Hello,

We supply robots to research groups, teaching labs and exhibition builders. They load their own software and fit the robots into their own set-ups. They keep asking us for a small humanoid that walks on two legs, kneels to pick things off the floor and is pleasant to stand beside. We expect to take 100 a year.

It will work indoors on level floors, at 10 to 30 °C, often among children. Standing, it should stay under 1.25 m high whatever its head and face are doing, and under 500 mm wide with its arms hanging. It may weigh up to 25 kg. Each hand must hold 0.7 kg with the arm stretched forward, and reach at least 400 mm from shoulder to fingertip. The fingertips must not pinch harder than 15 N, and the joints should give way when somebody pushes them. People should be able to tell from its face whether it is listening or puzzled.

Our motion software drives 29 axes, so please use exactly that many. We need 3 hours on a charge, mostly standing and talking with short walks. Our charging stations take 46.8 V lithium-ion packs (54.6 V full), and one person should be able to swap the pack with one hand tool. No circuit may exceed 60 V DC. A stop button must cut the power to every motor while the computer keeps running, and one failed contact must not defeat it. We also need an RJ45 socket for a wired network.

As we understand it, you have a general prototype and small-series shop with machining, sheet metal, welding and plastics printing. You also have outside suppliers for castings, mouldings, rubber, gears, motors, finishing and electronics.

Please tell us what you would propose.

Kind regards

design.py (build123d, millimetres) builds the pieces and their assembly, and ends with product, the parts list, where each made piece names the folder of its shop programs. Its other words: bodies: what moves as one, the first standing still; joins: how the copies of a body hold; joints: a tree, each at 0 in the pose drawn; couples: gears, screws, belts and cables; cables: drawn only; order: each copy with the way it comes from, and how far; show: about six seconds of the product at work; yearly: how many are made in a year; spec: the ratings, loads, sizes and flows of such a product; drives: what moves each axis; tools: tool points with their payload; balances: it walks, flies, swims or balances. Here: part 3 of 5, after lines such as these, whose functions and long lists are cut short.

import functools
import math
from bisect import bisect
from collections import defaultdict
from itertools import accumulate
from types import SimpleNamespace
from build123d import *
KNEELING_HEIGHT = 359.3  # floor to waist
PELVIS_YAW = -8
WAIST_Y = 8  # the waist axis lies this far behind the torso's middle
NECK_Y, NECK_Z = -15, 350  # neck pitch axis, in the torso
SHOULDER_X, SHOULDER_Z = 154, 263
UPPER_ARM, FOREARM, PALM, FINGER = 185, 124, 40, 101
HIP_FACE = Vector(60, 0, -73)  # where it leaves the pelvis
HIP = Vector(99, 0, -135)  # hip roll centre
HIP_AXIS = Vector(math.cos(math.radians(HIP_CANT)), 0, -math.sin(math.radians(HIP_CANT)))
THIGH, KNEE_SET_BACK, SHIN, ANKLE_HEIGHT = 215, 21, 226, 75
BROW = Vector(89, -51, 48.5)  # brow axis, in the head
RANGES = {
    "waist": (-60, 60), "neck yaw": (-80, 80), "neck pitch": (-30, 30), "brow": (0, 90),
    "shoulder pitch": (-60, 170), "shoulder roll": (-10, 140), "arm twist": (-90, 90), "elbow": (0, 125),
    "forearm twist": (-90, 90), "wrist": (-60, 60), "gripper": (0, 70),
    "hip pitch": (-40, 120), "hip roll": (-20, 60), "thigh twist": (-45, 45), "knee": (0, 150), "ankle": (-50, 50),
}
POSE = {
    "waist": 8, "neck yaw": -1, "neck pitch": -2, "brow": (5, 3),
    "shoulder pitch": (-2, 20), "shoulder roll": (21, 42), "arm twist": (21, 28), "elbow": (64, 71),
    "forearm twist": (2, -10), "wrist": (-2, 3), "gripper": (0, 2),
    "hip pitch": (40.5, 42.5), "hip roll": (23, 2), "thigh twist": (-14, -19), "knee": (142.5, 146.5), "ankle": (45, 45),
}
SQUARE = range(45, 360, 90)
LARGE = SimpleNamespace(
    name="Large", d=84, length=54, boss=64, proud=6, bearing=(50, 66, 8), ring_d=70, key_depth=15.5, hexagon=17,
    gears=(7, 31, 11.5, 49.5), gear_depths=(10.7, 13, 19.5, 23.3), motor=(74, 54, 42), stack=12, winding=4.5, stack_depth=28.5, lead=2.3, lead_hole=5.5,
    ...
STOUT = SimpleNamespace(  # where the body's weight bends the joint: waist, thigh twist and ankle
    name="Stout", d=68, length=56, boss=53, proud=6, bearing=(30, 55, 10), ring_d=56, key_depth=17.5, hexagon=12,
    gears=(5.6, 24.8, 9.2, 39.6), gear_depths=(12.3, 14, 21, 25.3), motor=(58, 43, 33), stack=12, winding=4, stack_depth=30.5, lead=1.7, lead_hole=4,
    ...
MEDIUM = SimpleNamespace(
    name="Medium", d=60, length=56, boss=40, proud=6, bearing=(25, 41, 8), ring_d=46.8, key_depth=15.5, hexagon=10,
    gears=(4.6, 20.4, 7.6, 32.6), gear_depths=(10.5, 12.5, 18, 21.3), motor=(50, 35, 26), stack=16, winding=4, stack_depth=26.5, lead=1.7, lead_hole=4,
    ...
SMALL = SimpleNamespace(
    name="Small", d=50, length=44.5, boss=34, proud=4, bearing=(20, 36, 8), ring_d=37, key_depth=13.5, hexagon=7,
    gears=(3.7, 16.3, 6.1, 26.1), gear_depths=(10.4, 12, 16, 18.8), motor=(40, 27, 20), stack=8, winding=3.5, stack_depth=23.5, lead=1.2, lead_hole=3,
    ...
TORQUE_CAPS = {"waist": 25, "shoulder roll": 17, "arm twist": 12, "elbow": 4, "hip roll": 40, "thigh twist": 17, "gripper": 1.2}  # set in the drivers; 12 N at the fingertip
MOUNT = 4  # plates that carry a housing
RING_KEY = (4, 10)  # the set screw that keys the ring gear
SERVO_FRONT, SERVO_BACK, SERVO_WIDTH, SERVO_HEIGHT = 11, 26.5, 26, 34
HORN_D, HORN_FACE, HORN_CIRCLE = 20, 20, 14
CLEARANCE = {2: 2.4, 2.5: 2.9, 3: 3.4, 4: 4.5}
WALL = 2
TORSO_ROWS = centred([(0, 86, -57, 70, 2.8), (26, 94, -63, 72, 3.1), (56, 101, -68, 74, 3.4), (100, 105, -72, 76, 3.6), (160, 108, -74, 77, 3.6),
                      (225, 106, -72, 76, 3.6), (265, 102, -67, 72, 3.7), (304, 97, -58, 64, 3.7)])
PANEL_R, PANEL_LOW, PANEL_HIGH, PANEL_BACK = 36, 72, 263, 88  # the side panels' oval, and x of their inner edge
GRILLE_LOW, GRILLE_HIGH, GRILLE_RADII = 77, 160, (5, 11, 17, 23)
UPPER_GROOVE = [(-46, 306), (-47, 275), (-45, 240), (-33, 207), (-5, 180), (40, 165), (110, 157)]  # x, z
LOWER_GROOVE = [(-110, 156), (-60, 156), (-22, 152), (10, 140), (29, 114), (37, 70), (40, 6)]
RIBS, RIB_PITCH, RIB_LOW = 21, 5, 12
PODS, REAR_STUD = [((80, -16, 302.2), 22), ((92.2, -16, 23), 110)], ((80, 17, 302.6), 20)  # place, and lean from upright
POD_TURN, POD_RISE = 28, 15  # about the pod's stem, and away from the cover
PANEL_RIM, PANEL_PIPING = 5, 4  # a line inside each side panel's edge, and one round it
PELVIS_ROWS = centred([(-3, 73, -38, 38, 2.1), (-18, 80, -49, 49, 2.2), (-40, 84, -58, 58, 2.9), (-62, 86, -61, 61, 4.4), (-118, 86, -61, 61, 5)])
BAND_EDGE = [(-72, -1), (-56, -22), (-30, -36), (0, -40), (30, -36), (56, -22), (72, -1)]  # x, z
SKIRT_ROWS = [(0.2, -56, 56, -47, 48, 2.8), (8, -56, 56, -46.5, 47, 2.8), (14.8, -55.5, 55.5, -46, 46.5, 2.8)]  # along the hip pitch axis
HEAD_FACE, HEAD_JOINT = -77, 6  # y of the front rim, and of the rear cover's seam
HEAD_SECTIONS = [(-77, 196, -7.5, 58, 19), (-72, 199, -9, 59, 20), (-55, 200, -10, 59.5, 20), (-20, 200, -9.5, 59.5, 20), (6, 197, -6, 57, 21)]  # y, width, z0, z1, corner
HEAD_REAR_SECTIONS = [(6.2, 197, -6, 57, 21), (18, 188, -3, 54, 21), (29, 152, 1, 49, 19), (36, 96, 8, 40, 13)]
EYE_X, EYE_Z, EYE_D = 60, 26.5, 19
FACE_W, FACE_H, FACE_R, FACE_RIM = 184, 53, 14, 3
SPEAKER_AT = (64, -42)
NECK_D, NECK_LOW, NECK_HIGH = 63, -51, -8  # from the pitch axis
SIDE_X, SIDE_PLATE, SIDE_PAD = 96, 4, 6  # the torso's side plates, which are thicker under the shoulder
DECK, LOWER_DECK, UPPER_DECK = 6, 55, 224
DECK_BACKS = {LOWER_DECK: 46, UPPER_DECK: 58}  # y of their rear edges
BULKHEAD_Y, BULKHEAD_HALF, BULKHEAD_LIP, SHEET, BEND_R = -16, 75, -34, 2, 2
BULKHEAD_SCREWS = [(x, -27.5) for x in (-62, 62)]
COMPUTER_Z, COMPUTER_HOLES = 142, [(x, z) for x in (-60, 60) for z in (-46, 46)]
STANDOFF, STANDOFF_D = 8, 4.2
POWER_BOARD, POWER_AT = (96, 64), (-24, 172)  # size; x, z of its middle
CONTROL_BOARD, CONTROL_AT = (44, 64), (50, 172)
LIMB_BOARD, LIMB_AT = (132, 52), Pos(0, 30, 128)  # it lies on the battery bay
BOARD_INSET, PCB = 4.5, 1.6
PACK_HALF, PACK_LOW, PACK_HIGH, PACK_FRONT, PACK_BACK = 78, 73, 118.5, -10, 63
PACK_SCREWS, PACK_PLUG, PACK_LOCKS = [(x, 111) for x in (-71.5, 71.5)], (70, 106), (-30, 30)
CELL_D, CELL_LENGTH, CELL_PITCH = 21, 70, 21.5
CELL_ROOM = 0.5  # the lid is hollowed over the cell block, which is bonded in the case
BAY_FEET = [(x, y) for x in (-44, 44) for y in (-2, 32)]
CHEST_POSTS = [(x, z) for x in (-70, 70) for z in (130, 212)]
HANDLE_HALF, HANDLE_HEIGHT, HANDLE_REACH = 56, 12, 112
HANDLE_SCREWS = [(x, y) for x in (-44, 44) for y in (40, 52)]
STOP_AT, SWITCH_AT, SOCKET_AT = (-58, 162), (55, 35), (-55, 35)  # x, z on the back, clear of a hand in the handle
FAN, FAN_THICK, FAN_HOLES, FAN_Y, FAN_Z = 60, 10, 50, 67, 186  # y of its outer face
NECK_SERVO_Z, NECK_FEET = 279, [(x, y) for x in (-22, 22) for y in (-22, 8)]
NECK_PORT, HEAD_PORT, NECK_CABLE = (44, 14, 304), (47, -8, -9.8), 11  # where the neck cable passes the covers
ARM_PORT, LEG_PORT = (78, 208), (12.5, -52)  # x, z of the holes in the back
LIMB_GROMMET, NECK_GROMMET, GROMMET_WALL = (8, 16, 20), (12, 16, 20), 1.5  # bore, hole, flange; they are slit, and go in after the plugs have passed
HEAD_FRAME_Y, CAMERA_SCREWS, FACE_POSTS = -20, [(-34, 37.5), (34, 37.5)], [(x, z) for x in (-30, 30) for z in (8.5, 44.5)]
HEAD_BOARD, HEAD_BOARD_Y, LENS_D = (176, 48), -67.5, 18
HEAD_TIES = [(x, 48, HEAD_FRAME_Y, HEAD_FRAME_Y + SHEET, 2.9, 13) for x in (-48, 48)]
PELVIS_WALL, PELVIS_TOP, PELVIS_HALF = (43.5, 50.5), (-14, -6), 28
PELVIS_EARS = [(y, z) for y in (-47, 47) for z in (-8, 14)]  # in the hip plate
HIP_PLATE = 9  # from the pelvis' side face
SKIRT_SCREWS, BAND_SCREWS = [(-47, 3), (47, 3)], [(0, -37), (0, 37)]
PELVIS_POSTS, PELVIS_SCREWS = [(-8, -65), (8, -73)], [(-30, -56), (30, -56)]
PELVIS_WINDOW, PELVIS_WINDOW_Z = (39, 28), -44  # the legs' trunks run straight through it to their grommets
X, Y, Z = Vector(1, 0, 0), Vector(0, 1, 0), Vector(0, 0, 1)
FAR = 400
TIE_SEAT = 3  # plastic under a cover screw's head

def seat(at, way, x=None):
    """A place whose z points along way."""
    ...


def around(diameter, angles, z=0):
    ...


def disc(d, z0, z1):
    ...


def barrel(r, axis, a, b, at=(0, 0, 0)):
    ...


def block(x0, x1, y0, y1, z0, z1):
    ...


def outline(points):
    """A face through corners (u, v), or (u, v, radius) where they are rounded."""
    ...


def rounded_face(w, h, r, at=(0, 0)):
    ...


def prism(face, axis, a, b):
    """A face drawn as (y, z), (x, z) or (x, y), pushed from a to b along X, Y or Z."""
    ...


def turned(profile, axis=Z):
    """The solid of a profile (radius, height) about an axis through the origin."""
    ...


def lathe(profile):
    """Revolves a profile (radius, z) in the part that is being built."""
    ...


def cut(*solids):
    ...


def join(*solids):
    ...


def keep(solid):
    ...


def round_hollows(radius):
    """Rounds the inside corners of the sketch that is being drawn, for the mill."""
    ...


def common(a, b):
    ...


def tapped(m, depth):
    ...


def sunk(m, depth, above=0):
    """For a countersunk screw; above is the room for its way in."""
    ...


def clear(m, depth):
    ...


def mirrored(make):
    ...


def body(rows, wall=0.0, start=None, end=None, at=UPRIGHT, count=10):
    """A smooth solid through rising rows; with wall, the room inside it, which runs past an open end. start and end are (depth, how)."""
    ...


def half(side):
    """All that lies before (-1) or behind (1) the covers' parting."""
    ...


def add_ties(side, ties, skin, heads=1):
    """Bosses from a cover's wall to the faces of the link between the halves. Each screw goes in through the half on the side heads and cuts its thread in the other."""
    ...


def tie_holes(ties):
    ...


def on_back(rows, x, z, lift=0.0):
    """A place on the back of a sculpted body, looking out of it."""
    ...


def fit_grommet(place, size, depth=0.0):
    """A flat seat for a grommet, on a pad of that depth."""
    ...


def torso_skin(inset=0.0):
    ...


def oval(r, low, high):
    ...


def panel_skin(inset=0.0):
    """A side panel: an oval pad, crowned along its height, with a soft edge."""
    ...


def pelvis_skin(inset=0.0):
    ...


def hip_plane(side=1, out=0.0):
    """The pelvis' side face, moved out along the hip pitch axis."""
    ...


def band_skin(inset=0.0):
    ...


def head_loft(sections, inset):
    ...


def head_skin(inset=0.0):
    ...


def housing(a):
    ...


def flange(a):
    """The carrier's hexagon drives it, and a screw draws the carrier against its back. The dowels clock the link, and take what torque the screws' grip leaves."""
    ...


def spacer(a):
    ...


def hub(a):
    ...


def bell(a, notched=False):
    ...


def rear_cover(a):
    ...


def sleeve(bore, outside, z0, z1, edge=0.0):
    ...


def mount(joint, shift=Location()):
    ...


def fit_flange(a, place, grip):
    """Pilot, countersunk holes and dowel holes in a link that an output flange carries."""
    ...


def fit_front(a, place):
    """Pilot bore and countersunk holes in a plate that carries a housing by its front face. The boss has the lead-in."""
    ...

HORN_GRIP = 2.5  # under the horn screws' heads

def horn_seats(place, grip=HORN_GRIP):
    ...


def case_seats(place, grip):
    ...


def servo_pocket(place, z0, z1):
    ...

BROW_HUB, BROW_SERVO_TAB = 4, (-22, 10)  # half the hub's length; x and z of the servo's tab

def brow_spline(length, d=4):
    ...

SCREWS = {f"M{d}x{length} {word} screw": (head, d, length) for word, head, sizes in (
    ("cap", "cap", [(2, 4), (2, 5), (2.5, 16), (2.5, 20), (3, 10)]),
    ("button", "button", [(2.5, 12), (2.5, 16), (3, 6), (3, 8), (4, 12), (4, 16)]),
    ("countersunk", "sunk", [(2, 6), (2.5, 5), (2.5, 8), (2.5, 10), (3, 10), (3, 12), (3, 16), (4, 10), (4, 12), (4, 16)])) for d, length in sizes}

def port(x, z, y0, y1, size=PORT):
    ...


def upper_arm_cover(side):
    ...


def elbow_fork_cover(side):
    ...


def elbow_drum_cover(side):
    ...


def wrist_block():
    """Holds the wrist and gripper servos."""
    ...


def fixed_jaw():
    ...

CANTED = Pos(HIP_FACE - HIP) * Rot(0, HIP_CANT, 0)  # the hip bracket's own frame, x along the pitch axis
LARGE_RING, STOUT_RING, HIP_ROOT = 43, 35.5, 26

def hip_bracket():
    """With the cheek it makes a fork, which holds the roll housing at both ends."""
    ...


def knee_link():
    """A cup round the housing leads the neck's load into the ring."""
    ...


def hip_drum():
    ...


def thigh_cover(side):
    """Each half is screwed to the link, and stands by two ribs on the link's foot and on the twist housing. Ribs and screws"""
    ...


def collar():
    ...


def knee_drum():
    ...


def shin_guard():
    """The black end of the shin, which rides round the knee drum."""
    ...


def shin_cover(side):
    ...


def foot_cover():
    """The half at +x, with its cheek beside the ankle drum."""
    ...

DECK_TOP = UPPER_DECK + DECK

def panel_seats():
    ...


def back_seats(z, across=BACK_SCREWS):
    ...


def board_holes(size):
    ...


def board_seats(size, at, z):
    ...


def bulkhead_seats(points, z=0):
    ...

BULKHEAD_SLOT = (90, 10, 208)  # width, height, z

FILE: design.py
def make_bulkhead():
    back, front, low, high = BULKHEAD_Y, BULKHEAD_Y - SHEET, LOWER_DECK + DECK, UPPER_DECK
    with BuildPart() as piece:
        with BuildSketch(Plane.YZ):
            add(outline([(BULKHEAD_LIP, low), (back, low, BEND_R + SHEET), (back, high, BEND_R + SHEET), (BULKHEAD_LIP, high),
                         (BULKHEAD_LIP, high - SHEET), (front, high - SHEET, BEND_R), (front, low + SHEET, BEND_R), (BULKHEAD_LIP, low + SHEET)]))
        extrude(amount=BULKHEAD_HALF, both=True)
        cut(*[Pos(x, y, 0) * disc(CLEARANCE[3], low, high) for x, y in BULKHEAD_SCREWS])
        cut(*[p * clear(3, SHEET) for p in bulkhead_seats(CHEST_POSTS)], *[p * disc(STANDOFF_D, -SHEET, 0) for p in bulkhead_seats(COMPUTER_HOLES, COMPUTER_Z)])
        cut(*[p * disc(STANDOFF_D, 0, SHEET) for board in ((POWER_BOARD, POWER_AT), (CONTROL_BOARD, CONTROL_AT)) for p in board_seats(*board, -STANDOFF)])
        cut(prism(rounded_face(*BULKHEAD_SLOT[:2], 4, (0, BULKHEAD_SLOT[2])), Y, front, back))
    return piece.part


def plain_board(size):
    with BuildPart() as piece:
        with BuildSketch():
            RectangleRounded(*size, 2)
            with Locations(*board_holes(size)):
                Circle(1.6, mode=Mode.SUBTRACT)
        extrude(amount=PCB)
    return piece.part


def make_power_board():
    return plain_board(POWER_BOARD)


def make_control_board():
    return plain_board(CONTROL_BOARD)


def make_limb_board():
    return plain_board(LIMB_BOARD)


def limb_board_seats(z=0):
    return [LIMB_AT * Pos(x, y, z) for x, y in board_holes(LIMB_BOARD)]


COMPUTER_AT, COMPUTER_EAR = seat((0, BULKHEAD_Y - SHEET, COMPUTER_Z), -Y, X), 2


def computer():
    """Carrier board and module in a case with four ears, under a finned sink with its fan."""
    with BuildPart() as piece:
        with BuildSketch():
            RectangleRounded(110, 105, 5)
        extrude(amount=44)
        with BuildSketch(Plane.XY.offset(44)):
            with GridLocations(0, 8, 1, 11):
                Rectangle(110, 5)
            Circle(30)
        extrude(amount=-18, mode=Mode.SUBTRACT)
        add(disc(28, 26, 41))
        with BuildSketch():
            with Locations(*COMPUTER_HOLES):
                RectangleRounded(14, 11, 2)
                Circle(CLEARANCE[3] / 2, mode=Mode.SUBTRACT)
        extrude(amount=COMPUTER_EAR)
    return piece.part


def pack_outline(grow=0.0):
    return rounded_face(2 * (PACK_HALF + grow), PACK_HIGH - PACK_LOW + 2 * grow, 4 + grow, (0, (PACK_LOW + PACK_HIGH) / 2))


def pack_plug(grow, y0, y1):
    """Two rounded corners polarise it."""
    (x, z), w, h = PACK_PLUG, 4.2 + grow, 8.2 + grow
    return prism(outline([(x - w, z - h), (x + w, z - h), (x + w, z + h, 3.5 + grow), (x - w, z + h, 3.5 + grow)]), Y, y0, y1)


def pack_seats():
    return [seat((x, PACK_BACK + TIE_SEAT, z), Y) for x, z in PACK_SCREWS]


def make_battery_case():
    with BuildPart() as piece:
        add(prism(pack_outline(), Y, PACK_FRONT, PACK_BACK))
        cut(prism(pack_outline(-WALL), Y, PACK_FRONT + WALL, PACK_BACK), pack_plug(0.05, PACK_FRONT, 0))
        join(*[block(x - 4 * math.copysign(1, x), math.copysign(PACK_HALF - 1, x), PACK_BACK - 14, PACK_BACK, z - 4, PACK_HIGH - 1.5) for x, z in PACK_SCREWS])
        cut(*[p * disc(2.3, -11, 0) for p in pack_seats()])
    return piece.part


def protection_board(grow=0.0):
    return block(-55 - grow, 55 + grow, PACK_BACK - 1, PACK_BACK + 6 + grow, 94 - grow, 112 + grow)


def pack_ears(grow=0.0):
    low = LOWER_DECK + DECK / 2 - 6
    return [prism(outline([(x - 6 - grow, low - grow, 5.9 + grow), (x + 6 + grow, low - grow, 5.9 + grow), (x + 6 + grow, PACK_LOW + 1), (x - 6 - grow, PACK_LOW + 1)]), Y, PACK_BACK, 90) for x in PACK_LOCKS]


def make_battery_lid():
    """Two screws through its ears lock the pack to the lower deck."""
    locks = back_seats(LOWER_DECK, PACK_LOCKS)
    with BuildPart() as piece:
        join(prism(pack_outline(), Y, PACK_BACK, 90), *pack_ears(), *[p * disc(11, -4, 20) for p in locks])
        keep(torso_skin())
        cut(prism(rounded_face(70, 12, 5, (0, PACK_LOW + 12)), Y, 66, 90))
        cut(prism(pack_outline(CELL_ROOM - WALL), Y, PACK_BACK, PACK_BACK + CELL_ROOM).cut(*[p * disc(14, -TIE_SEAT, 0) for p in pack_seats()]))
        cut(protection_board(CELL_ROOM), block(50, 72.5, PACK_BACK, PACK_BACK + 4.5, 96, 106.4))
        cut(*[p * clear(3, TIE_SEAT) for p in pack_seats()], *[p * disc(6.4, 0, 12) for p in pack_seats()])
        cut(*[p * clear(3, 4) for p in locks], *[p * disc(6.4, 0, 40) for p in locks])
    return piece.part


def cell_block():
    """Thirteen cells in two rows, with the protection board on their end."""
    low = PACK_LOW + WALL + CELL_D / 2
    with BuildPart() as piece:
        with BuildSketch(Plane.XZ.offset(-PACK_FRONT - WALL)):
            for count, z in ((7, low), (6, low + 18.6)):
                with Locations((0, z)):
                    with GridLocations(CELL_PITCH, 0, count, 1):
                        Circle(CELL_D / 2)
            with Locations((0, low + 9.3)):
                Rectangle(5 * CELL_PITCH + 8, 18.6)
            with Locations((0, low)):
                Rectangle(6 * CELL_PITCH, 8)
        extrude(amount=-CELL_LENGTH - 0.9)
        add(protection_board())
    return piece.part


def make_battery_bay():
    floor, foot = PACK_LOW - WALL, LOWER_DECK + DECK
    with BuildPart() as piece:
        add(block(-PACK_HALF - 2.3, PACK_HALF + 2.3, PACK_FRONT - WALL, 56, floor, PACK_HIGH + 2.3))
        cut(block(-PACK_HALF - 0.3, PACK_HALF + 0.3, PACK_FRONT, 60, PACK_LOW, PACK_HIGH + 0.3), block(-55, 55, -20, 60, 104, 130), block(-32, 32, 0, 36, floor, PACK_LOW))
        cut(pack_plug(0.1, -20, 0), prism(rounded_face(34, 28, 6, (18, 97)), X, -90, 90))
        join(*[p * disc(8, PACK_HIGH + 1 - LIMB_AT.position.Z, 0) for p in limb_board_seats()])
        cut(*[p * disc(2.3, -8.2, 0) for p in limb_board_seats()])
        with Locations(*[(x, y, foot) for x, y in BAY_FEET]):
            add(disc(11, 0, floor - foot))
        cut(*[Pos(x, y, foot) * turned([(0, 0), (1.7, 0), (1.7, 3), (3.4, 3), (3.4, 14), (0, 14)]) for x, y in BAY_FEET])
    return piece.part


def battery_socket():
    with BuildPart() as piece:
        add(pack_plug(0, PACK_FRONT - WALL, PACK_FRONT))
        add(pack_plug(2, BULKHEAD_Y, PACK_FRONT - WALL))
        add(pack_plug(-1.2, PACK_FRONT, PACK_FRONT + 7))
    return piece.part


def battery_plug():
    with BuildPart() as piece:
        add(pack_plug(0, PACK_FRONT, PACK_FRONT + 16))
        cut(pack_plug(-1.1, PACK_FRONT, PACK_FRONT + 7))
    return piece.part


def handle_seats():
    return [Pos(x, y, DECK_TOP + 10) for x, y in HANDLE_SCREWS]


def make_handle():
    """The safety line hooks to its bar."""
    with BuildPart() as piece:
        with BuildSketch(Plane.XY.offset(DECK_TOP)):
            add(outline([(-HANDLE_HALF, 34), (HANDLE_HALF, 34), (HANDLE_HALF, HANDLE_REACH, 20), (-HANDLE_HALF, HANDLE_REACH, 20)]))
            add(rounded_face(88, 22, 10, (0, 88)), mode=Mode.SUBTRACT)
        extrude(amount=HANDLE_HEIGHT)
        fillet([e for e in piece.edges().filter_by(Axis.Z, reverse=True) if e.center().Y > 40], 2.5)
        cut(prism(rounded_face(66, 30, 8, (0, 33)), Z, 0, FAR))
        cut(*[p * clear(4, 10) for p in handle_seats()], *[p * disc(8, 0, 4) for p in handle_seats()])
    return piece.part


def back_pad(at):
    """The outer face of a flat, 2 thick panel in the back cover."""
    return on_back(TORSO_ROWS, *at, 1.5)


FAN_AT = seat((0, FAN_Y, FAN_Z), -Y, X)


def fan_seats(z=0):
    return [FAN_AT * p for p in around(FAN_HOLES * math.sqrt(2), SQUARE, z)]


def fan():
    """It blows out through the back, and so draws air in through the side panels' grilles."""
    with BuildPart() as piece:
        with BuildSketch():
            RectangleRounded(FAN, FAN, 4)
            Circle(FAN / 2 - 1.2, mode=Mode.SUBTRACT)
            Circle(13)
            with GridLocations(FAN_HOLES, FAN_HOLES, 2, 2):
                Circle(1.75, mode=Mode.SUBTRACT)
        extrude(amount=FAN_THICK)
        join(*[Rot(0, 0, a) * block(12, FAN / 2, -1.2, 1.2, 0, 1.5) for a in SQUARE])
        join(*[Rot(0, 0, k * 360 / 7) * Pos(0, 0, 5.7) * Rot(32, 0, 0) * block(11, 27, -5.5, 5.5, -0.4, 0.4) for k in range(7)])
    return piece.part


STOP_D = 16  # a panel switch for a 16.2 hole


def stop_button():
    with BuildPart() as piece:
        lathe([(0, 27), (15, 27, 7), (15, 13, 1.5), (6.5, 13), (6.5, 5), (10, 5, 1.2), (10, 0), (STOP_D / 2, 0), (STOP_D / 2, -9.5), (0, -9.5)])
    return piece.part


def panel_nut():
    return sleeve(STOP_D, 20, -WALL - 4, -WALL)


def stop_contacts():
    with BuildPart() as piece:
        with BuildSketch(Plane.XY.offset(-9.5)):
            RectangleRounded(18, 18, 2)
        extrude(amount=-18.5)
        with Locations((0, 0, -31)):
            with GridLocations(8.8, 13.3, 2, 2):
                Box(2.8, 0.5, 6)
    return piece.part


def power_switch():
    with BuildPart() as piece:
        lathe([(0, 2.5), (6, 2.5), (6, 2), (9, 2, 0.8), (9, 0), (STOP_D / 2, 0), (STOP_D / 2, -14), (7, -14), (7, -24), (0, -24)])
    return piece.part


SOCKET_D = 20


def network_socket():
    with BuildPart() as piece:
        lathe([(0, 2.5), (12, 2.5, 1), (12, 0), (SOCKET_D / 2, 0), (SOCKET_D / 2, -22), (0, -22)])
        cut(block(-5.9, 5.9, -3.5, 3.5, -12, 3), block(-3, 3, -6, 0, -12, 3))  # RJ45
    return piece.part


def socket_nut():
    return sleeve(SOCKET_D, 24, -WALL - 4, -WALL)


# ================================================================ torso covers
def groove(points, width=1.3):
    path = Edge.make_spline(points)
    sides = [Edge.make_spline([path @ (k / 20) + Z.cross(path % (k / 20)) * (s * width / 2) for k in range(21)]) for s in (-1, 1)]
    return Face(Wire([sides[0], Edge.make_line(sides[0] @ 1, sides[1] @ 1), sides[1], Edge.make_line(sides[1] @ 0, sides[0] @ 0)]))


def chest_lines():
    """Two sweeping grooves, and fine upright ones under the lower."""
    edge = Edge.make_spline(LOWER_GROOVE)
    lines = [groove(UPPER_GROOVE), groove(LOWER_GROOVE)]
    for k in range(RIBS):
        x = 28 - k * RIB_PITCH
        top = min((edge @ (i / 200) for i in range(201)), key=lambda p: abs(p.X - x - 1)).Y - 3
        lines.append(outline([(x - 0.6, RIB_LOW), (x + 0.6, RIB_LOW), (x + 0.6, top), (x - 0.6, top)]))
    return [prism(line, Y, -90, -10) for line in lines]


def pod_places():
    return [Pos(at) * Rot(0, lean, 0) * Rot(0, 0, POD_TURN) for at, lean in PODS]


def both_sides(*places):
    return [q for p in places for q in (p, flipped(p) * Rot(0, 0, 180))]


def fit_pods(*places):
    """A flat seat on each side of the torso, with a hole that keys the stem."""
    pods = both_sides(*places)
    join(*[p * prism(pod_outline(), Z, -3, 0) for p in pods])
    cut(*[p * prism(pod_outline(0.2), Z, 0, POD[2]) for p in pods])
    cut(*[p * prism(rounded_face(POD_STEM[0] + 0.2, POD_STEM[1] + 0.2, 2), Z, -6, 1) for p in pods])


def pod_outline(grow=0.0):
    x, y = POD[0] / 2 + grow, POD[1] / 2 + grow
    return outline([(-x, -y, 2 + grow), (x, -y, 2 + grow), (x, y, 5 + grow), (-x, y, 5 + grow)])


def flipped(place):
    """The same place on the right side."""
    plane = Plane(place)
    return seat(*[Vector(-v.X, v.Y, v.Z) for v in (plane.origin, plane.z_dir, plane.x_dir)])


NECK_EXIT, HEAD_EXIT = Pos(NECK_PORT), seat(HEAD_PORT, -Z)
ARM_EXIT, LEG_EXIT = on_back(TORSO_ROWS, *ARM_PORT, 0.3), on_back(PELVIS_ROWS[::-1], *LEG_PORT, 0.8)
STUD_AT = Pos(REAR_STUD[0]) * Rot(0, REAR_STUD[1], 0) * Rot(0, 0, 180)
POD, POD_STEM, RANGE_SENSOR = (12, 19, 5.5), (8, 12), (6.4, 3, 3)
SENSOR_AT = Pos(0, 1 - POD[1] / 2, 2.8) * Rot(90 - POD_RISE, 0, 0)  # the middle of its window


def oval_line(r, x0, x1, width=1):
    return prism(oval(r + width / 2, PANEL_LOW, PANEL_HIGH).cut(oval(r - width / 2, PANEL_LOW, PANEL_HIGH)).face(), X, x0, x1)


def torso_cover(side):
    join(torso_skin())
    keep(half(side))
    cut(torso_skin(WALL))
    cut(*[prism(oval(PANEL_R, PANEL_LOW, PANEL_HIGH), X, s * (PANEL_BACK - 0.4), s * 130) for s in (-1, 1)])
    cut(*Compound([oval_line(PANEL_R + PANEL_PIPING, s * 92, s * 130) for s in (-1, 1)]).cut(torso_skin(0.5)).solids())
    cut(Pos(0, NECK_Y, 0) * disc(NECK_D + 2, 290, 320), Pos(0, WAIST_Y, 0) * disc(104, -5, 8))


def make_chest_cover():
    with BuildPart() as piece:
        torso_cover(-1)
        cut(*Compound(chest_lines()).cut(torso_skin(0.6)).solids())
        join(*common(Compound([p * disc(9, -80, -SHEET) for p in bulkhead_seats(CHEST_POSTS)]), torso_skin(1.3)).solids())
        cut(*[p * disc(2.3, -11, 0) for p in bulkhead_seats(CHEST_POSTS)])
        fit_pods(*pod_places())
    return piece.part


def make_back_cover():
    seats = [p for z in DECK_BACKS for p in back_seats(z)]
    with BuildPart() as piece:
        torso_cover(1)
        join(*common(Compound([p * disc(10, -4, 50) for p in seats]), torso_skin(1)).solids())
        cut(*[p * turned([(0, -5), (1.7, -5), (1.7, 0), (3.3, 0), (3.3, 50), (0, 50)]) for p in seats])
        for at, d in ((STOP_AT, STOP_D), (SWITCH_AT, STOP_D), (SOCKET_AT, SOCKET_D)):
            join(back_pad(at) * disc(31, -5, 0))
            cut(back_pad(at) * turned([(0, -8), (13, -8), (13, -WALL), (d / 2 + 0.1, -WALL), (d / 2 + 0.1, 1), (0, 1)]))
        cut(prism(pack_outline(0.3), Y, 40, 90), *pack_ears(0.3), prism(rounded_face(2 * HANDLE_HALF + 0.6, HANDLE_HEIGHT + 0.6, 2, (0, DECK_TOP + HANDLE_HEIGHT / 2)), Y, 60, 90))
        fit_pods(STUD_AT)
        fit_grommet(NECK_EXIT, NECK_GROMMET, WALL)
        for place in (ARM_EXIT, flipped(ARM_EXIT)):
            fit_grommet(place, LIMB_GROMMET, 3.5)
        join(common(prism(rounded_face(FAN + 2, FAN + 2, 5, (0, FAN_Z)), Y, FAN_Y, 90), torso_skin(1)).cut(FAN_AT * disc(FAN - 2, -20, 0)))  # the fan's shroud
        cut(*[p * disc(2.3, -6.7, 0) for p in fan_seats()])
        cut(*[prism(rounded_face(2 * math.sqrt(27.5**2 - v * v), 4, 1.9, (0, FAN_Z + v)), Y, 72, 90) for v in range(-24, 25, 6)])
    return piece.part


def make_side_panel():
    with BuildPart() as piece:
        add(panel_skin())
        cut(panel_skin(WALL), *oval_line(PANEL_R - 0.4 - PANEL_RIM, SIDE_X, 130).cut(panel_skin(0.7)).solids())
        with BuildSketch(Plane.YZ.offset(SIDE_X)):
            for r in GRILLE_RADII[::-1]:
                add(oval(r + 1.2, GRILLE_LOW, GRILLE_HIGH))
                add(oval(r - 1.2, GRILLE_LOW, GRILLE_HIGH), mode=Mode.SUBTRACT)
            with Locations((0, GRILLE_LOW + 1.5), (0, GRILLE_HIGH - 1.5)):
                Rectangle(60, 2, mode=Mode.SUBTRACT)
            with Locations((0, SHOULDER_Z)):
                Circle(25)
        extrude(amount=30, mode=Mode.SUBTRACT)
        join(*[p * disc(7, -2.55, -1) for p in panel_seats()])  # its screws lie under the chest and back covers
        cut(*[p * sunk(2, 3) for p in panel_seats()])
    return piece.part


def stud():
    extrude(pod_outline(), POD[2])
    fillet(edges().group_by(Axis.Z)[-1], 1)
    join(prism(rounded_face(*POD_STEM, 2), Z, -3, 0))


def make_rear_stud():
    with BuildPart() as piece:
        stud()
    return piece.part


def make_sensor_pod():
    (w, h, depth), wall = RANGE_SENSOR, 1.2
    with BuildPart() as piece:
        stud()
        cut(SENSOR_AT * block(-9, 9, -9, 9, 0, 5), SENSOR_AT * block(-w / 2 - 0.05, w / 2 + 0.05, -h / 2 - 0.05, h / 2 + 0.05, -depth, 0))
        cut(prism(outline([(-6, 3.3), (1, 3.3, 2), (4.8, -1), (4.8, -3), (-4.8, -3), (-4.8, 0.8), (-6, 0.8)]), X, wall - POD_STEM[0] / 2, POD_STEM[0] / 2 - wall))  # the lead's way
    return piece.part


def range_sensor():
    w, h, depth = RANGE_SENSOR
    with BuildPart() as piece:
        Box(w, h, depth, align=(Align.CENTER, Align.CENTER, Align.MAX))
        with GridLocations(4, 0, 2, 1):
            Hole(0.7, 0.2)
    return piece.part


# ================================================================ neck and head
NECK_YAW, NECK_PITCH = seat((0, NECK_Y, NECK_SERVO_Z), Z, -Y), seat((0, 0, 0), X, Z)  # the servos, in torso and neck
TURNED_OVER = Rot(180, 0, 0)


def make_neck_pedestal():
    floor = NECK_SERVO_Z - SERVO_HEIGHT / 2
    with BuildPart() as piece:
        with BuildSketch(Plane.XY.offset(DECK_TOP)):
            add(rounded_face(54, 45, 5, (0, -7)))
        extrude(amount=3)
        with BuildSketch(Plane.XY.offset(DECK_TOP)):
            add(rounded_face(32, 44, 4, (0, -7.2)))
        extrude(amount=floor + 14 - DECK_TOP)
        cut(servo_pocket(NECK_YAW, -SERVO_HEIGHT / 2, 30), servo_pocket(NECK_YAW, -60, -SERVO_HEIGHT / 2 - 2.5), NECK_YAW * disc(HORN_D + 1, -30, 0))
        cut(*[p * sunk(2.5, 3) for p in case_seats(NECK_YAW * TURNED_OVER, 2.5)], *[Pos(x, y, DECK_TOP + 3) * clear(3, 3) for x, y in NECK_FEET])
        cut(port(0, floor + 12, 5, 20, (14, 12)))
    return piece.part


NECK_SEAM, NECK_BOX = -40, (36, -33, -34)  # the box on its front: width, y, lower edge


def make_neck():
    r, floor = NECK_D / 2, NECK_LOW + HORN_GRIP
    with BuildPart() as piece:
        lathe([(0, NECK_LOW), (r, NECK_LOW), (r, NECK_SEAM - 0.5), (r - 0.6, NECK_SEAM), (r, NECK_SEAM + 0.5), (r, NECK_HIGH, 1.5), (0, NECK_HIGH)])
        with BuildSketch(Plane.XY.offset(NECK_HIGH)):
            add(rounded_face(NECK_BOX[0], 16, 3, (0, NECK_BOX[1] + 8)))
        extrude(amount=NECK_BOX[2] - NECK_HIGH)
        with BuildSketch(Plane.XY.offset(floor)):  # hollows
            Circle(r - 3)
            Rectangle(NECK_D, SERVO_WIDTH + 6, mode=Mode.SUBTRACT)
            Circle(12)
        extrude(amount=50, mode=Mode.SUBTRACT)
        cut(servo_pocket(NECK_PITCH, -SERVO_HEIGHT / 2, SERVO_HEIGHT / 2 + 0.3), block(-24.5, 24.5, -21, 21, -12, 0), barrel(10, X, -40, 40), port(0, -15, 10, 20, (14, 8)))
        cut(*[p * sunk(2.5, 3, 15) for p in case_seats(NECK_PITCH * TURNED_OVER, 2.5)])
        cut(*[p * clear(2, 3) for p in horn_seats(Pos(0, -NECK_Y, -NECK_Z) * NECK_YAW)])
    return piece.part


HEAD_CHEEK = [(-16, 0), (-5, -9, 6), (10.5, -9, 9), (10.5, 8, 9), (-10, 28), (-16, 28)]  # y, z
HEAD_PLATE = [(18, 0), (18, 31.5), (54, 31.5, 3), (54, 54, 3)]  # x, z of its left half


def make_head_frame():
    front, back, root = HEAD_FRAME_Y, HEAD_FRAME_Y + SHEET, HORN_FACE - BEND_R
    with BuildPart() as piece:
        add(prism(outline([*HEAD_PLATE, *[(-p[0], *p[1:]) for p in HEAD_PLATE[::-1]]]), Y, front, back))
        for s in (-1, 1):
            bend = Pos(s * root, back + BEND_R, 0) * turned([(BEND_R, 0), (BEND_R + SHEET, 0), (BEND_R + SHEET, HEAD_CHEEK[-1][1]), (BEND_R, HEAD_CHEEK[-1][1])])
            join(common(bend, block(s * root, s * 30, front, back + BEND_R, -1, 40)), prism(outline(HEAD_CHEEK), X, s * HORN_FACE, s * (HORN_FACE + SHEET)))
        cut(*[p * clear(2, SHEET) for turn in (Location(), TURNED_OVER) for p in horn_seats(NECK_PITCH * turn, SHEET)])
        cut(*tie_holes(HEAD_TIES), *[p * clear(3, SHEET) for p in camera_seats()])
    return piece.part


def camera_seats():
    return [seat((x, HEAD_FRAME_Y + SHEET, z), Y) for x, z in CAMERA_SCREWS]


def eyes(d, y0, y1):
    return [barrel(d / 2, Y, y0, y1, (x, 0, EYE_Z)) for x in (-EYE_X, EYE_X)]


def stereo_camera():
    with BuildPart() as piece:
        with BuildSketch(Plane.XZ.offset(-HEAD_FRAME_Y)):
            with Locations((0, EYE_Z)):
                SlotOverall(175, 30)
        extrude(amount=43)
        join(*eyes(LENS_D, HEAD_FACE + 3.5, -60))
        cut(*eyes(LENS_D - 5, HEAD_FACE, HEAD_FACE + 4.5), *[p * disc(3, -SHEET - 6, 0) for p in camera_seats()])
    return piece.part


def face_outline(grow=0.0):
    return rounded_face(FACE_W + 2 * grow, FACE_H + 2 * grow, FACE_R + grow, (0, EYE_Z))


def face_seats():
    return [seat((x, HEAD_BOARD_Y + 3, z), Y) for x, z in FACE_POSTS]


def neck_slot():
    return prism(rounded_face(NECK_D + 3, 110, 22, (0, 9)), Z, -20, 10.5)


SPEAKER_D, SPEAKER_SEAT, SPEAKER_PATCH = 28, -7, (24, 18)  # the patch's half axes
MICROPHONES, MICROPHONE_Z, MICROPHONE_DUCT = (-21, -7, 7, 21), 46, -64.8  # x and z on the head board's back; y of their ducts
BROW_R, BROW_BLADE = 10.5, (-61, 9, -16, 4, 12.5, 16)  # x0, x1, y0, y1, z0, z1
BROW_SERVO = seat((0, 0, 0), Y, X)
BROW_SCREW = seat(BROW + (BROW_SERVO_TAB[0], BROW_SERVO_TAB[1] + 1.5, 0), Y)

def make_head_shell():
    wall = HEAD_BOARD_Y + WALL
    with BuildPart() as piece:
        add(head_skin())
        cut(common(head_loft([*HEAD_SECTIONS[:-1], (HEAD_JOINT + 0.5, *HEAD_SECTIONS[-1][1:])], WALL), block(-120, 120, wall, 20, -20, 80)))
        cut(prism(face_outline(FACE_RIM + 0.1), Y, -80, HEAD_BOARD_Y), neck_slot(), *eyes(LENS_D + 2, -80, -60))
        cut(prism(rounded_face(44, 26, 4, (0, EYE_Z)), Y, -80, -60))
        fit_grommet(HEAD_EXIT, NECK_GROMMET, 4.5)
        join(*[p * disc(6, -1.5, 0) for p in face_seats()])
        cut(*[p * disc(2.6, -4, 0) for p in face_seats()])
        for x in MICROPHONES:  # the board closes a pocket round each, from which its own duct rises through the roof
            join(block(x - 4.2, x + 4.2, wall - 1, wall + 3, MICROPHONE_Z - 3.8, 58.5))
            cut(block(x - 3, x + 3, HEAD_BOARD_Y, HEAD_BOARD_Y + 1.6, MICROPHONE_Z - 2.6, MICROPHONE_Z + 2.6))
            cut(block(x - 1.5, x + 1.5, HEAD_BOARD_Y, MICROPHONE_DUCT + 1.1, MICROPHONE_Z - 1.5, MICROPHONE_Z + 1.5))
            cut(Pos(x, MICROPHONE_DUCT, 0) * disc(2, MICROPHONE_Z, 70))
        add_ties(-1, HEAD_TIES, block(-60, 60, wall - 1, 0, 0, 60))
        for s in (-1, 1):
            at, speaker = (s * BROW.X, BROW.Y, BROW.Z), Pos(s * SPEAKER_AT[0], SPEAKER_AT[1], SPEAKER_SEAT)
            join(Pos(at) * turned([(0, -14), (BROW_R, -14, 4), (BROW_R, 13, 3), (0, 13)], Y))
            join(barrel(3.5, Y, wall - 1, BROW.Y + BROW_SERVO_TAB[1], (s * BROW_SCREW.position.X, 0, BROW.Z)))
            cut(barrel(BROW_R + 0.4, Y, -BROW_HUB - 0.3, BROW_HUB + 0.3, at), Pos(at) * block(-4.6 * s, 20 * s, -BROW_HUB - 0.3, BROW_HUB + 0.3, -7.8, 20))
            cut(barrel(4.7, Y, 0, 32, at), Pos(at) * block(0, -12 * s, 0, 14, -4.7, 4.7), barrel(0.85, Y, 3.5, 12, (s * BROW_SCREW.position.X, BROW.Y, BROW.Z)))
            join(speaker * turned([(12, -2), (15.5, -2), (15.5, 1.5), (SPEAKER_D / 2 + 0.1, 1.5), (SPEAKER_D / 2 + 0.1, 0), (12, 0)]))
            cut(*[speaker * Pos(0, y, 0) * prism(rounded_face(2 * math.sqrt(11.5**2 - y * y), 1.4, 0.6), Z, -5, 0) for y in range(-9, 10, 3)])
            lines = [speaker * Pos(6 * s, y, 0) * prism(rounded_face(2 * SPEAKER_PATCH[0] * math.sqrt(1 - (y / SPEAKER_PATCH[1]) ** 2), 1, 0.4), Z, -5, 10) for y in range(-15, 16, 3)]
            cut(*Compound(lines).cut(head_skin(0.6)).solids())  # the slots run on as grooves round the lower edge
    return piece.part


def make_head_rear_cover():
    with BuildPart() as piece:
        add(head_loft(HEAD_REAR_SECTIONS, 0))
        cut(Pos(0, -WALL, 0) * head_loft(HEAD_REAR_SECTIONS, WALL))
        cut(neck_slot())
        add_ties(1, HEAD_TIES, Compound([head_loft(HEAD_REAR_SECTIONS, 0.5).fuse(block(-60, 60, -30, 8, 20, 55))]))
    return piece.part


def make_face_plate():
    with BuildPart() as piece:
        add(prism(face_outline(), Y, HEAD_FACE + 1, HEAD_FACE + 3))
        cut(*eyes(EYE_D, -80, -60))
        fillet(piece.edges().group_by(Axis.Y)[0], 0.8)
        join(*[p * disc(5.5, HEAD_FACE + 2 - HEAD_BOARD_Y - 3, -3 - PCB) for p in face_seats()])
        cut(*[p * disc(1.7, -10.2, 0) for p in face_seats()])
    return piece.part


def make_light_guide():
    """Tinted; the face plate holds it by its lip."""
    with BuildPart() as piece:
        add(prism(face_outline(FACE_RIM - 0.1), Y, HEAD_FACE + 2, HEAD_BOARD_Y))
        cut(prism(face_outline(0.2), Y, -80, HEAD_FACE + 3), prism(face_outline(-2), Y, -80, -60), prism(face_outline(1), Y, HEAD_FACE + 4.5, -60))
    return piece.part


HEAD_BOARD_AT = seat((0, HEAD_BOARD_Y, EYE_Z), -Y, X)


def make_head_board():
    with BuildPart() as piece:
        with BuildSketch():
            RectangleRounded(*HEAD_BOARD, 10)
            with Locations((-EYE_X, 0), (EYE_X, 0)):
                Circle(LENS_D / 2 + 1, mode=Mode.SUBTRACT)
            with Locations(*[(x, z - EYE_Z) for x, z in FACE_POSTS]):
                Circle(1.35, mode=Mode.SUBTRACT)
        extrude(amount=PCB)
    return piece.part


def speaker():
    with BuildPart() as piece:
        lathe([(0, 1), (5, 2), (11, 0.6), (12, 0.6), (12, 0), (SPEAKER_D / 2, 0), (SPEAKER_D / 2, 1.1), (11.4, 3.1), (6.75, 3.1), (6.75, 5), (0, 5)])
    return piece.part


def brow():
    x0, x1, y0, y1, z0, z1 = BROW_BLADE
    with BuildPart() as piece:
        with BuildSketch(Plane.XY.offset(z0)):
            add(rounded_face(x1 - x0, y1 - y0, 5, ((x0 + x1) / 2, (y0 + y1) / 2)))
        extrude(amount=z1 - z0)
        fillet(piece.edges().filter_by(Axis.Z, reverse=True), 1.2)
        join(turned([(0, -BROW_HUB), (BROW_R, -BROW_HUB, 1), (BROW_R, BROW_HUB, 1), (0, BROW_HUB)], Y), block(-4, 4, 1 - BROW_HUB, BROW_HUB - 1, 0, z0 + 1))
        cut(BROW_SERVO * brow_spline(2.5, 4.1))  # the flat drives it, and the slot in the head shell keeps it on
    return piece.part


def head_bumper():
    with BuildPart() as piece:
        add(head_skin(-1.4))
        keep(prism(outline([(-27, 70), (-27, 38, 15), (HEAD_JOINT - 0.5, 38), (HEAD_JOINT - 0.5, 70)]), X, 50, 120))
        keep(prism(outline([(64, 10), (64, -28, 15), (120, -28), (120, 10)]), Z, 0, 80))
        cut(head_skin(-0.2))
    return piece.part


# ================================================================ pelvis
PELVIS_SIDE = Pos(HIP) * CANTED  # the frame of hip plate and skirt


def wall_seats():
    """On the rear wall; the front one is the same piece, turned round."""
    return [seat((x, PELVIS_WALL[1], sum(PELVIS_TOP) / 2), Y) for x in (-19, 19)]


def ear_seats():
    return [seat((HIP_PLATE + MOUNT, y, z), X) for y, z in PELVIS_EARS]


def make_pelvis_top():
    with BuildPart() as piece:
        add(block(-PELVIS_HALF, PELVIS_HALF, -PELVIS_WALL[0], PELVIS_WALL[0], *PELVIS_TOP))
        fit_flange(*mount("waist", Pos(0, -WAIST_Y, 0)), 8)
        cut(*[Pos(x, y, 0) * disc(3, *PELVIS_TOP) for x, y in BAND_SCREWS])
        cut(*[Rot(0, 0, turn) * p * Pos(0, 0, PELVIS_WALL[0] - PELVIS_WALL[1]) * tapped(4, 10) for p in wall_seats() for turn in (0, 180)])
    return piece.part


def make_pelvis_wall():
    ends = [(PELVIS_SIDE * Pos(n, 0, z)).position for n, z in ((HIP_PLATE, 20), (HIP_PLATE, -14))]
    side = [(PELVIS_HALF, PELVIS_TOP[1]), (PELVIS_HALF, -36, 8), *[(p.X, p.Z) for p in ends], (20, -80, 20)]
    with BuildPart() as piece:
        with BuildSketch(Plane.XZ.offset(-PELVIS_WALL[1])):
            add(outline([*side, *[(-p[0], *p[1:]) for p in side[::-1]]]))
            add(rounded_face(*PELVIS_WINDOW, 7, (0, PELVIS_WINDOW_Z)), mode=Mode.SUBTRACT)
        extrude(amount=PELVIS_WALL[1] - PELVIS_WALL[0])
        cut(*[p * sunk(4, 8) for p in wall_seats()])
        cut(*[barrel(CLEARANCE[3] / 2, Y, 40, 60, (-x, 0, z)) for x, z in PELVIS_POSTS], *[barrel(1.5, Y, 40, 60, (x, 0, z)) for x, z in PELVIS_SCREWS])
        cut(*[barrel(3.5, Y, 40, 60, (x, 0, z)) for x, z in PELVIS_POSTS])  # for the driver
        ears = [PELVIS_SIDE * p * Pos(0, 0, -MOUNT) for p in ear_seats()[2:]]
        cut(*[q * tapped(4, 9) for p in ears for q in (p, flipped(p))])
    return piece.part


def skirt_seats():
    return [seat((SKIRT_ROWS[-1][0], y, z), X) for y, z in SKIRT_SCREWS]


def make_hip_plate():
    with BuildPart() as piece:
        with BuildSketch(Plane.YZ.offset(HIP_PLATE)):
            Circle(LARGE_RING)
            add(rounded_face(105, 34, 5, (0, 3)))
            round_hollows(3.5)
        extrude(amount=MOUNT)
        fit_front(*mount("hip pitch", CANTED.inverse()))
        cut(*[p * sunk(4, MOUNT) for p in ear_seats()], *[p * disc(2.5, -8, 0) for p in skirt_seats()])
    return piece.part


def make_hip_skirt():
    with BuildPart() as piece:
        add(body(SKIRT_ROWS, at=Plane.XY, count=4))
        cut(common(body(SKIRT_ROWS, WALL, at=Plane.XY, count=4), block(-5, HIP_PLATE + MOUNT, -70, 70, -70, 70)))
        cut(barrel(41.5, X, 0, 20), *[p * sunk(2.5, 3) for p in skirt_seats()])
    return piece.part


def above_band_edge(drop=0.0):
    edge = Edge.make_spline([(x, z - drop) for x, z in BAND_EDGE])
    return prism(Face(Wire([edge, *Wire.make_polygon([edge @ 1, (72, 5), (-72, 5), edge @ 0], close=False).edges()])), Y, -80, 80)


def pelvis_cover(side):
    join(pelvis_skin())
    keep(half(side))
    cut(pelvis_skin(WALL).cut(*[hip_plane(s) * disc(300, -WALL, 100) for s in (1, -1)]))
    cut(*[hip_plane(s) * disc(300, 0, 100) for s in (1, -1)])
    cut(*[hip_plane(s) * prism(rounded_face(107, 88, 34), Z, -WALL - 1, 1) for s in (1, -1)])
    cut(common(band_skin(-0.3), above_band_edge(0.3)))


def pelvis_post_seats():
    return [seat((x, -PELVIS_WALL[0], z), Y) for x, z in PELVIS_POSTS]


def pelvis_screw_seats():
    return [seat((x, PELVIS_WALL[1] + TIE_SEAT, z), Y) for x, z in PELVIS_SCREWS]


def make_front_pelvis_cover():
    with BuildPart() as piece:
        pelvis_cover(-1)
        join(*[common(p * disc(9, -20, -7), pelvis_skin(WALL / 2)) for p in pelvis_post_seats()])
        cut(*[p * disc(2.3, -13.7, 0) for p in pelvis_post_seats()])
    return piece.part


def make_rear_pelvis_cover():
    with BuildPart() as piece:
        pelvis_cover(1)
        join(*[p * disc(10, -TIE_SEAT, 6.2) for p in pelvis_screw_seats()])
        cut(*[p * turned([(0, -5), (1.7, -5), (1.7, 0), (3.3, 0), (3.3, 12), (0, 12)]) for p in pelvis_screw_seats()])
        for place in (LEG_EXIT, flipped(LEG_EXIT)):
            fit_grommet(place, LIMB_GROMMET, 3.5)
    return piece.part


def make_waist_band():
    top = PELVIS_TOP[1]
    with BuildPart() as piece:
        add(band_skin())
        cut(band_skin(WALL))
        keep(above_band_edge())
        join(*[block(-7, 7, y * 0.86, math.copysign(60, y), top, top + 2) for _, y in BAND_SCREWS])  # lugs
        cut(*[Pos(x, y, top + 2) * clear(3, 2) for x, y in BAND_SCREWS])
    return piece.part


# ================================================================ sizes and hands of the pieces above
def make_large_housing():
    return housing(LARGE)


def make_large_flange():
    return flange(LARGE)


def make_large_spacer():
    return spacer(LARGE)


def make_large_rotor_hub():
    return hub(LARGE)


def make_large_end_bell():
    return bell(LARGE)


def make_large_rear_cover():
    return rear_cover(LARGE)


def make_stout_housing():
    return housing(STOUT)


def make_stout_flange():
    return flange(STOUT)


def make_stout_spacer():
    return spacer(STOUT)


def make_stout_rotor_hub():
    return hub(STOUT)


def make_stout_end_bell():
    return bell(STOUT)


def make_stout_rear_cover():
    return rear_cover(STOUT)


def make_medium_housing():
    return housing(MEDIUM)


def make_medium_flange():
    return flange(MEDIUM)


def make_medium_spacer():
    return spacer(MEDIUM)


def make_medium_rotor_hub():
    return hub(MEDIUM)


def make_medium_end_bell():
    return bell(MEDIUM)


def make_elbow_end_bell():
    return bell(MEDIUM, notched=True)


def make_medium_rear_cover():
    return rear_cover(MEDIUM)


def make_small_housing():
    return housing(SMALL)


def make_small_flange():
    return flange(SMALL)


def make_small_spacer():
    return spacer(SMALL)


def make_small_rotor_hub():
    return hub(SMALL)


def make_small_end_bell():
    return bell(SMALL)


def make_front_elbow_fork_cover():
    return elbow_fork_cover(-1)


def make_rear_elbow_fork_cover():
    return elbow_fork_cover(1)


def make_front_elbow_drum_cover():
    return elbow_drum_cover(-1)


def make_rear_elbow_drum_cover():
    return elbow_drum_cover(1)


def make_front_thigh_cover():
    return thigh_cover(-1)


def make_rear_thigh_cover():
    return thigh_cover(1)


@functools.cache
def make_left_front_upper_arm_cover():
    return upper_arm_cover(-1)


def make_right_front_upper_arm_cover():
    return mirrored(make_left_front_upper_arm_cover)


@functools.cache
def make_left_rear_upper_arm_cover():
    return upper_arm_cover(1)


def make_right_rear_upper_arm_cover():
    return mirrored(make_left_rear_upper_arm_cover)


@functools.cache
def make_left_front_shin_cover():
    return shin_cover(-1)


def make_right_front_shin_cover():
    return mirrored(make_left_front_shin_cover)


@functools.cache
def make_left_rear_shin_cover():
    return shin_cover(1)


def make_right_rear_shin_cover():
    return mirrored(make_left_rear_shin_cover)


@functools.cache
def make_left_brow():
    return brow()


def make_right_brow():
    return mirrored(make_left_brow)


@functools.cache
def make_left_head_bumper():
    return head_bumper()


def make_right_head_bumper():
    return mirrored(make_left_head_bumper)


@functools.cache
def make_left_wrist_block():
    return wrist_block()


def make_right_wrist_block():
    return mirrored(make_left_wrist_block)


@functools.cache
def make_left_fixed_jaw():
    return fixed_jaw()


def make_right_fixed_jaw():
    return mirrored(make_left_fixed_jaw)


@functools.cache
def make_left_hip_bracket():
    return hip_bracket()


def make_right_hip_bracket():
    return mirrored(make_left_hip_bracket)


@functools.cache
def make_left_hip_drum():
    return hip_drum()


def make_right_hip_drum():
    return mirrored(make_left_hip_drum)


@functools.cache
def make_left_knee_link():
    return knee_link()


def make_right_knee_link():
    return mirrored(make_left_knee_link)


@functools.cache
def make_left_collar():
    return collar()


def make_right_collar():
    return mirrored(make_left_collar)


@functools.cache
def make_left_knee_drum():
    return knee_drum()


def make_right_knee_drum():
    return mirrored(make_left_knee_drum)


@functools.cache
def make_left_shin_guard():
    return shin_guard()


def make_right_shin_guard():
    return mirrored(make_left_shin_guard)


@functools.cache
def make_left_foot_cover():
    return foot_cover()


def make_right_foot_cover():
    return mirrored(make_left_foot_cover)


# ================================================================ links and joints
SIDES = {"left": 1, "right": -1}
FRAME = {"pelvis": Pos(0, 0, KNEELING_HEIGHT) * Rot(0, 0, PELVIS_YAW)}
JOINTS = {}


def sided(side, v):
    v = Vector(v)
    return Vector(SIDES.get(side, 1) * v.X, v.Y, v.Z)


def named(side, name):
    return f"{side} {name}" if side else name


def link(side, name, joint, on, origin, axis, pivot=(0, 0, 0)):
    """Hangs a link on another. origin lies in the other's frame; axis and pivot lie in its own, as on the left side."""
    on = on if on in FRAME else named(side, on)
    angle = POSE[joint][side == "right"] if side else POSE[joint]
    axis, pivot = sided(side, axis) * SIDES.get(side, 1), sided(side, pivot)
    rest = FRAME[on] * Pos(sided(side, origin))
    FRAME[named(side, name)] = rest * Pos(pivot) * Location((0, 0, 0), axis, angle) * Pos(-pivot)
    JOINTS[named(side, joint)] = SimpleNamespace(on=on, moves=named(side, name), rest=rest, at=(rest * Pos(pivot)).position,
                                                 axis=direction(rest, axis), range=[a - angle for a in RANGES[joint]])


def direction(place, v):
    return (place * Pos(v)).position - place.position


link("", "torso", "waist", "pelvis", (0, -WAIST_Y, 0), Z, pivot=(0, WAIST_Y, 0))
link("", "neck", "neck yaw", "torso", (0, NECK_Y, NECK_Z), Z)
link("", "head", "neck pitch", "neck", (0, 0, 0), -X)
for side in SIDES:
    link(side, "brow", "brow", "head", BROW, Y)
    link(side, "shoulder", "shoulder pitch", "torso", (SHOULDER_X, 0, SHOULDER_Z), -X)
    link(side, "upper arm", "shoulder roll", "shoulder", (0, 0, 0), -Y)
    link(side, "elbow fork", "arm twist", "upper arm", (0, 0, -UPPER_ARM), -Z)
    link(side, "elbow", "elbow", "elbow fork", (0, 0, 0), -X)
    link(side, "forearm", "forearm twist", "elbow", (0, 0, 0), -Z)
    link(side, "hand", "wrist", "forearm", (0, 0, -FOREARM), Y)
    link(side, "jaw", "gripper", "hand", (0, 0, -PALM), -Y)
    link(side, "hip", "hip pitch", "pelvis", HIP, -HIP_AXIS, pivot=HIP_FACE - HIP)
    link(side, "thigh", "hip roll", "hip", (0, 0, 0), -Y)
    link(side, "knee", "thigh twist", "thigh", (0, 0, -THIGH), Z)
    link(side, "shin", "knee", "knee", (0, KNEE_SET_BACK, 0), X)
    link(side, "foot", "ankle", "shin", (0, 0, -SHIN), -X)


# ================================================================ copies, and the order in which they go together
PLACES, BODIES, JOINS = defaultdict(list), {"pelvis": []}, []
ROTORS, COUPLES, DRIVES, CASES = [], [], [], {}
HERE, TURNED_ROUND = Location(), Rot(0, 0, 180)
KEY_SCREW = "M{}x{} set screw".format(*RING_KEY)
SPEEDS = {"waist": 460, "neck yaw": 290, "neck pitch": 290, "brow": 460, "shoulder pitch": 570, "shoulder roll": 570, "arm twist": 570, "elbow": 570,
          "forearm twist": 460, "wrist": 290, "gripper": 230, "hip pitch": 690, "hip roll": 690, "thigh twist": 690, "knee": 690, "ankle": 690}


def on_side(side, place):
    return flipped(place) if side == "right" else place


class Bench:
    """The steps that build one group. Places and ways lie in a link's frame, as on the left side."""

    def __init__(self, name, link, side=""):
        self.name, self.link, self.side, self.steps = named(side, name), link, side, []

    def body(self, link=None):
        link = link or self.link
        return link if link in FRAME else named(self.side, link)

    def world(self, place, link=None):
        return FRAME[self.body(link)] * on_side(self.side, place)

    def copy(self, piece, place, body):
        PLACES[piece].append(place)
        name = f"{piece}-{len(PLACES[piece])}"
        BODIES.setdefault(body, []).append(name)
        return name

    def step(self, names, way, travel, link=None):
        how = {"from": direction(FRAME[self.body(link)], sided(self.side, way)), "travel": travel} if self.steps else {}
        self.steps.append({"put": list(names), **how})

    def put(self, piece, way=Z, travel=60, at=HERE, link=None, right=None):
        """right: how a piece lies on the right side, if not as its left one's mirror image would."""
        if piece.startswith("*"):  # the right side has a mirrored piece of its own
            piece, right = self.side.capitalize() + piece[1:], flipped(at) * TURNED_ROUND
        place = FRAME[self.body(link)] * right if right is not None and self.side == "right" else self.world(at, link)
        name = self.copy(piece, place, self.body(link))
        self.step([name], way, travel, link)
        return name

    def screws(self, piece, seats, link=None, travel=25):
        names, ways = [self.copy(piece, self.world(p, link), self.body(link)) for p in seats], defaultdict(list)
        for name, p in zip(names, seats):
            ways[tuple(round(v, 6) for v in direction(p, Z))].append(name)
        for way, some in ways.items():
            self.step(some, way, travel, link)
        return names

    def group(self, other, way=Z, travel=80, link=None):
        self.steps.append({"group": other.name, "steps": other.steps})
        first = len(self.steps) == 1
        self.step([f"@{other.name}"], way, travel, link)
        if first:
            self.steps[-1] = {"put": self.steps[-1]["put"]}


def hold(how, *pairs):
    JOINS.extend([a, b, how] for a, b in pairs)


def drive(side, joint, by, rated, peak):
    DRIVES.append({"joint": named(side, joint), "by": by, "rated": round(min(rated, TORQUE_CAPS.get(joint, rated)), 2), "peak": round(min(peak, TORQUE_CAPS.get(joint, peak)), 1), "speed": SPEEDS[joint]})
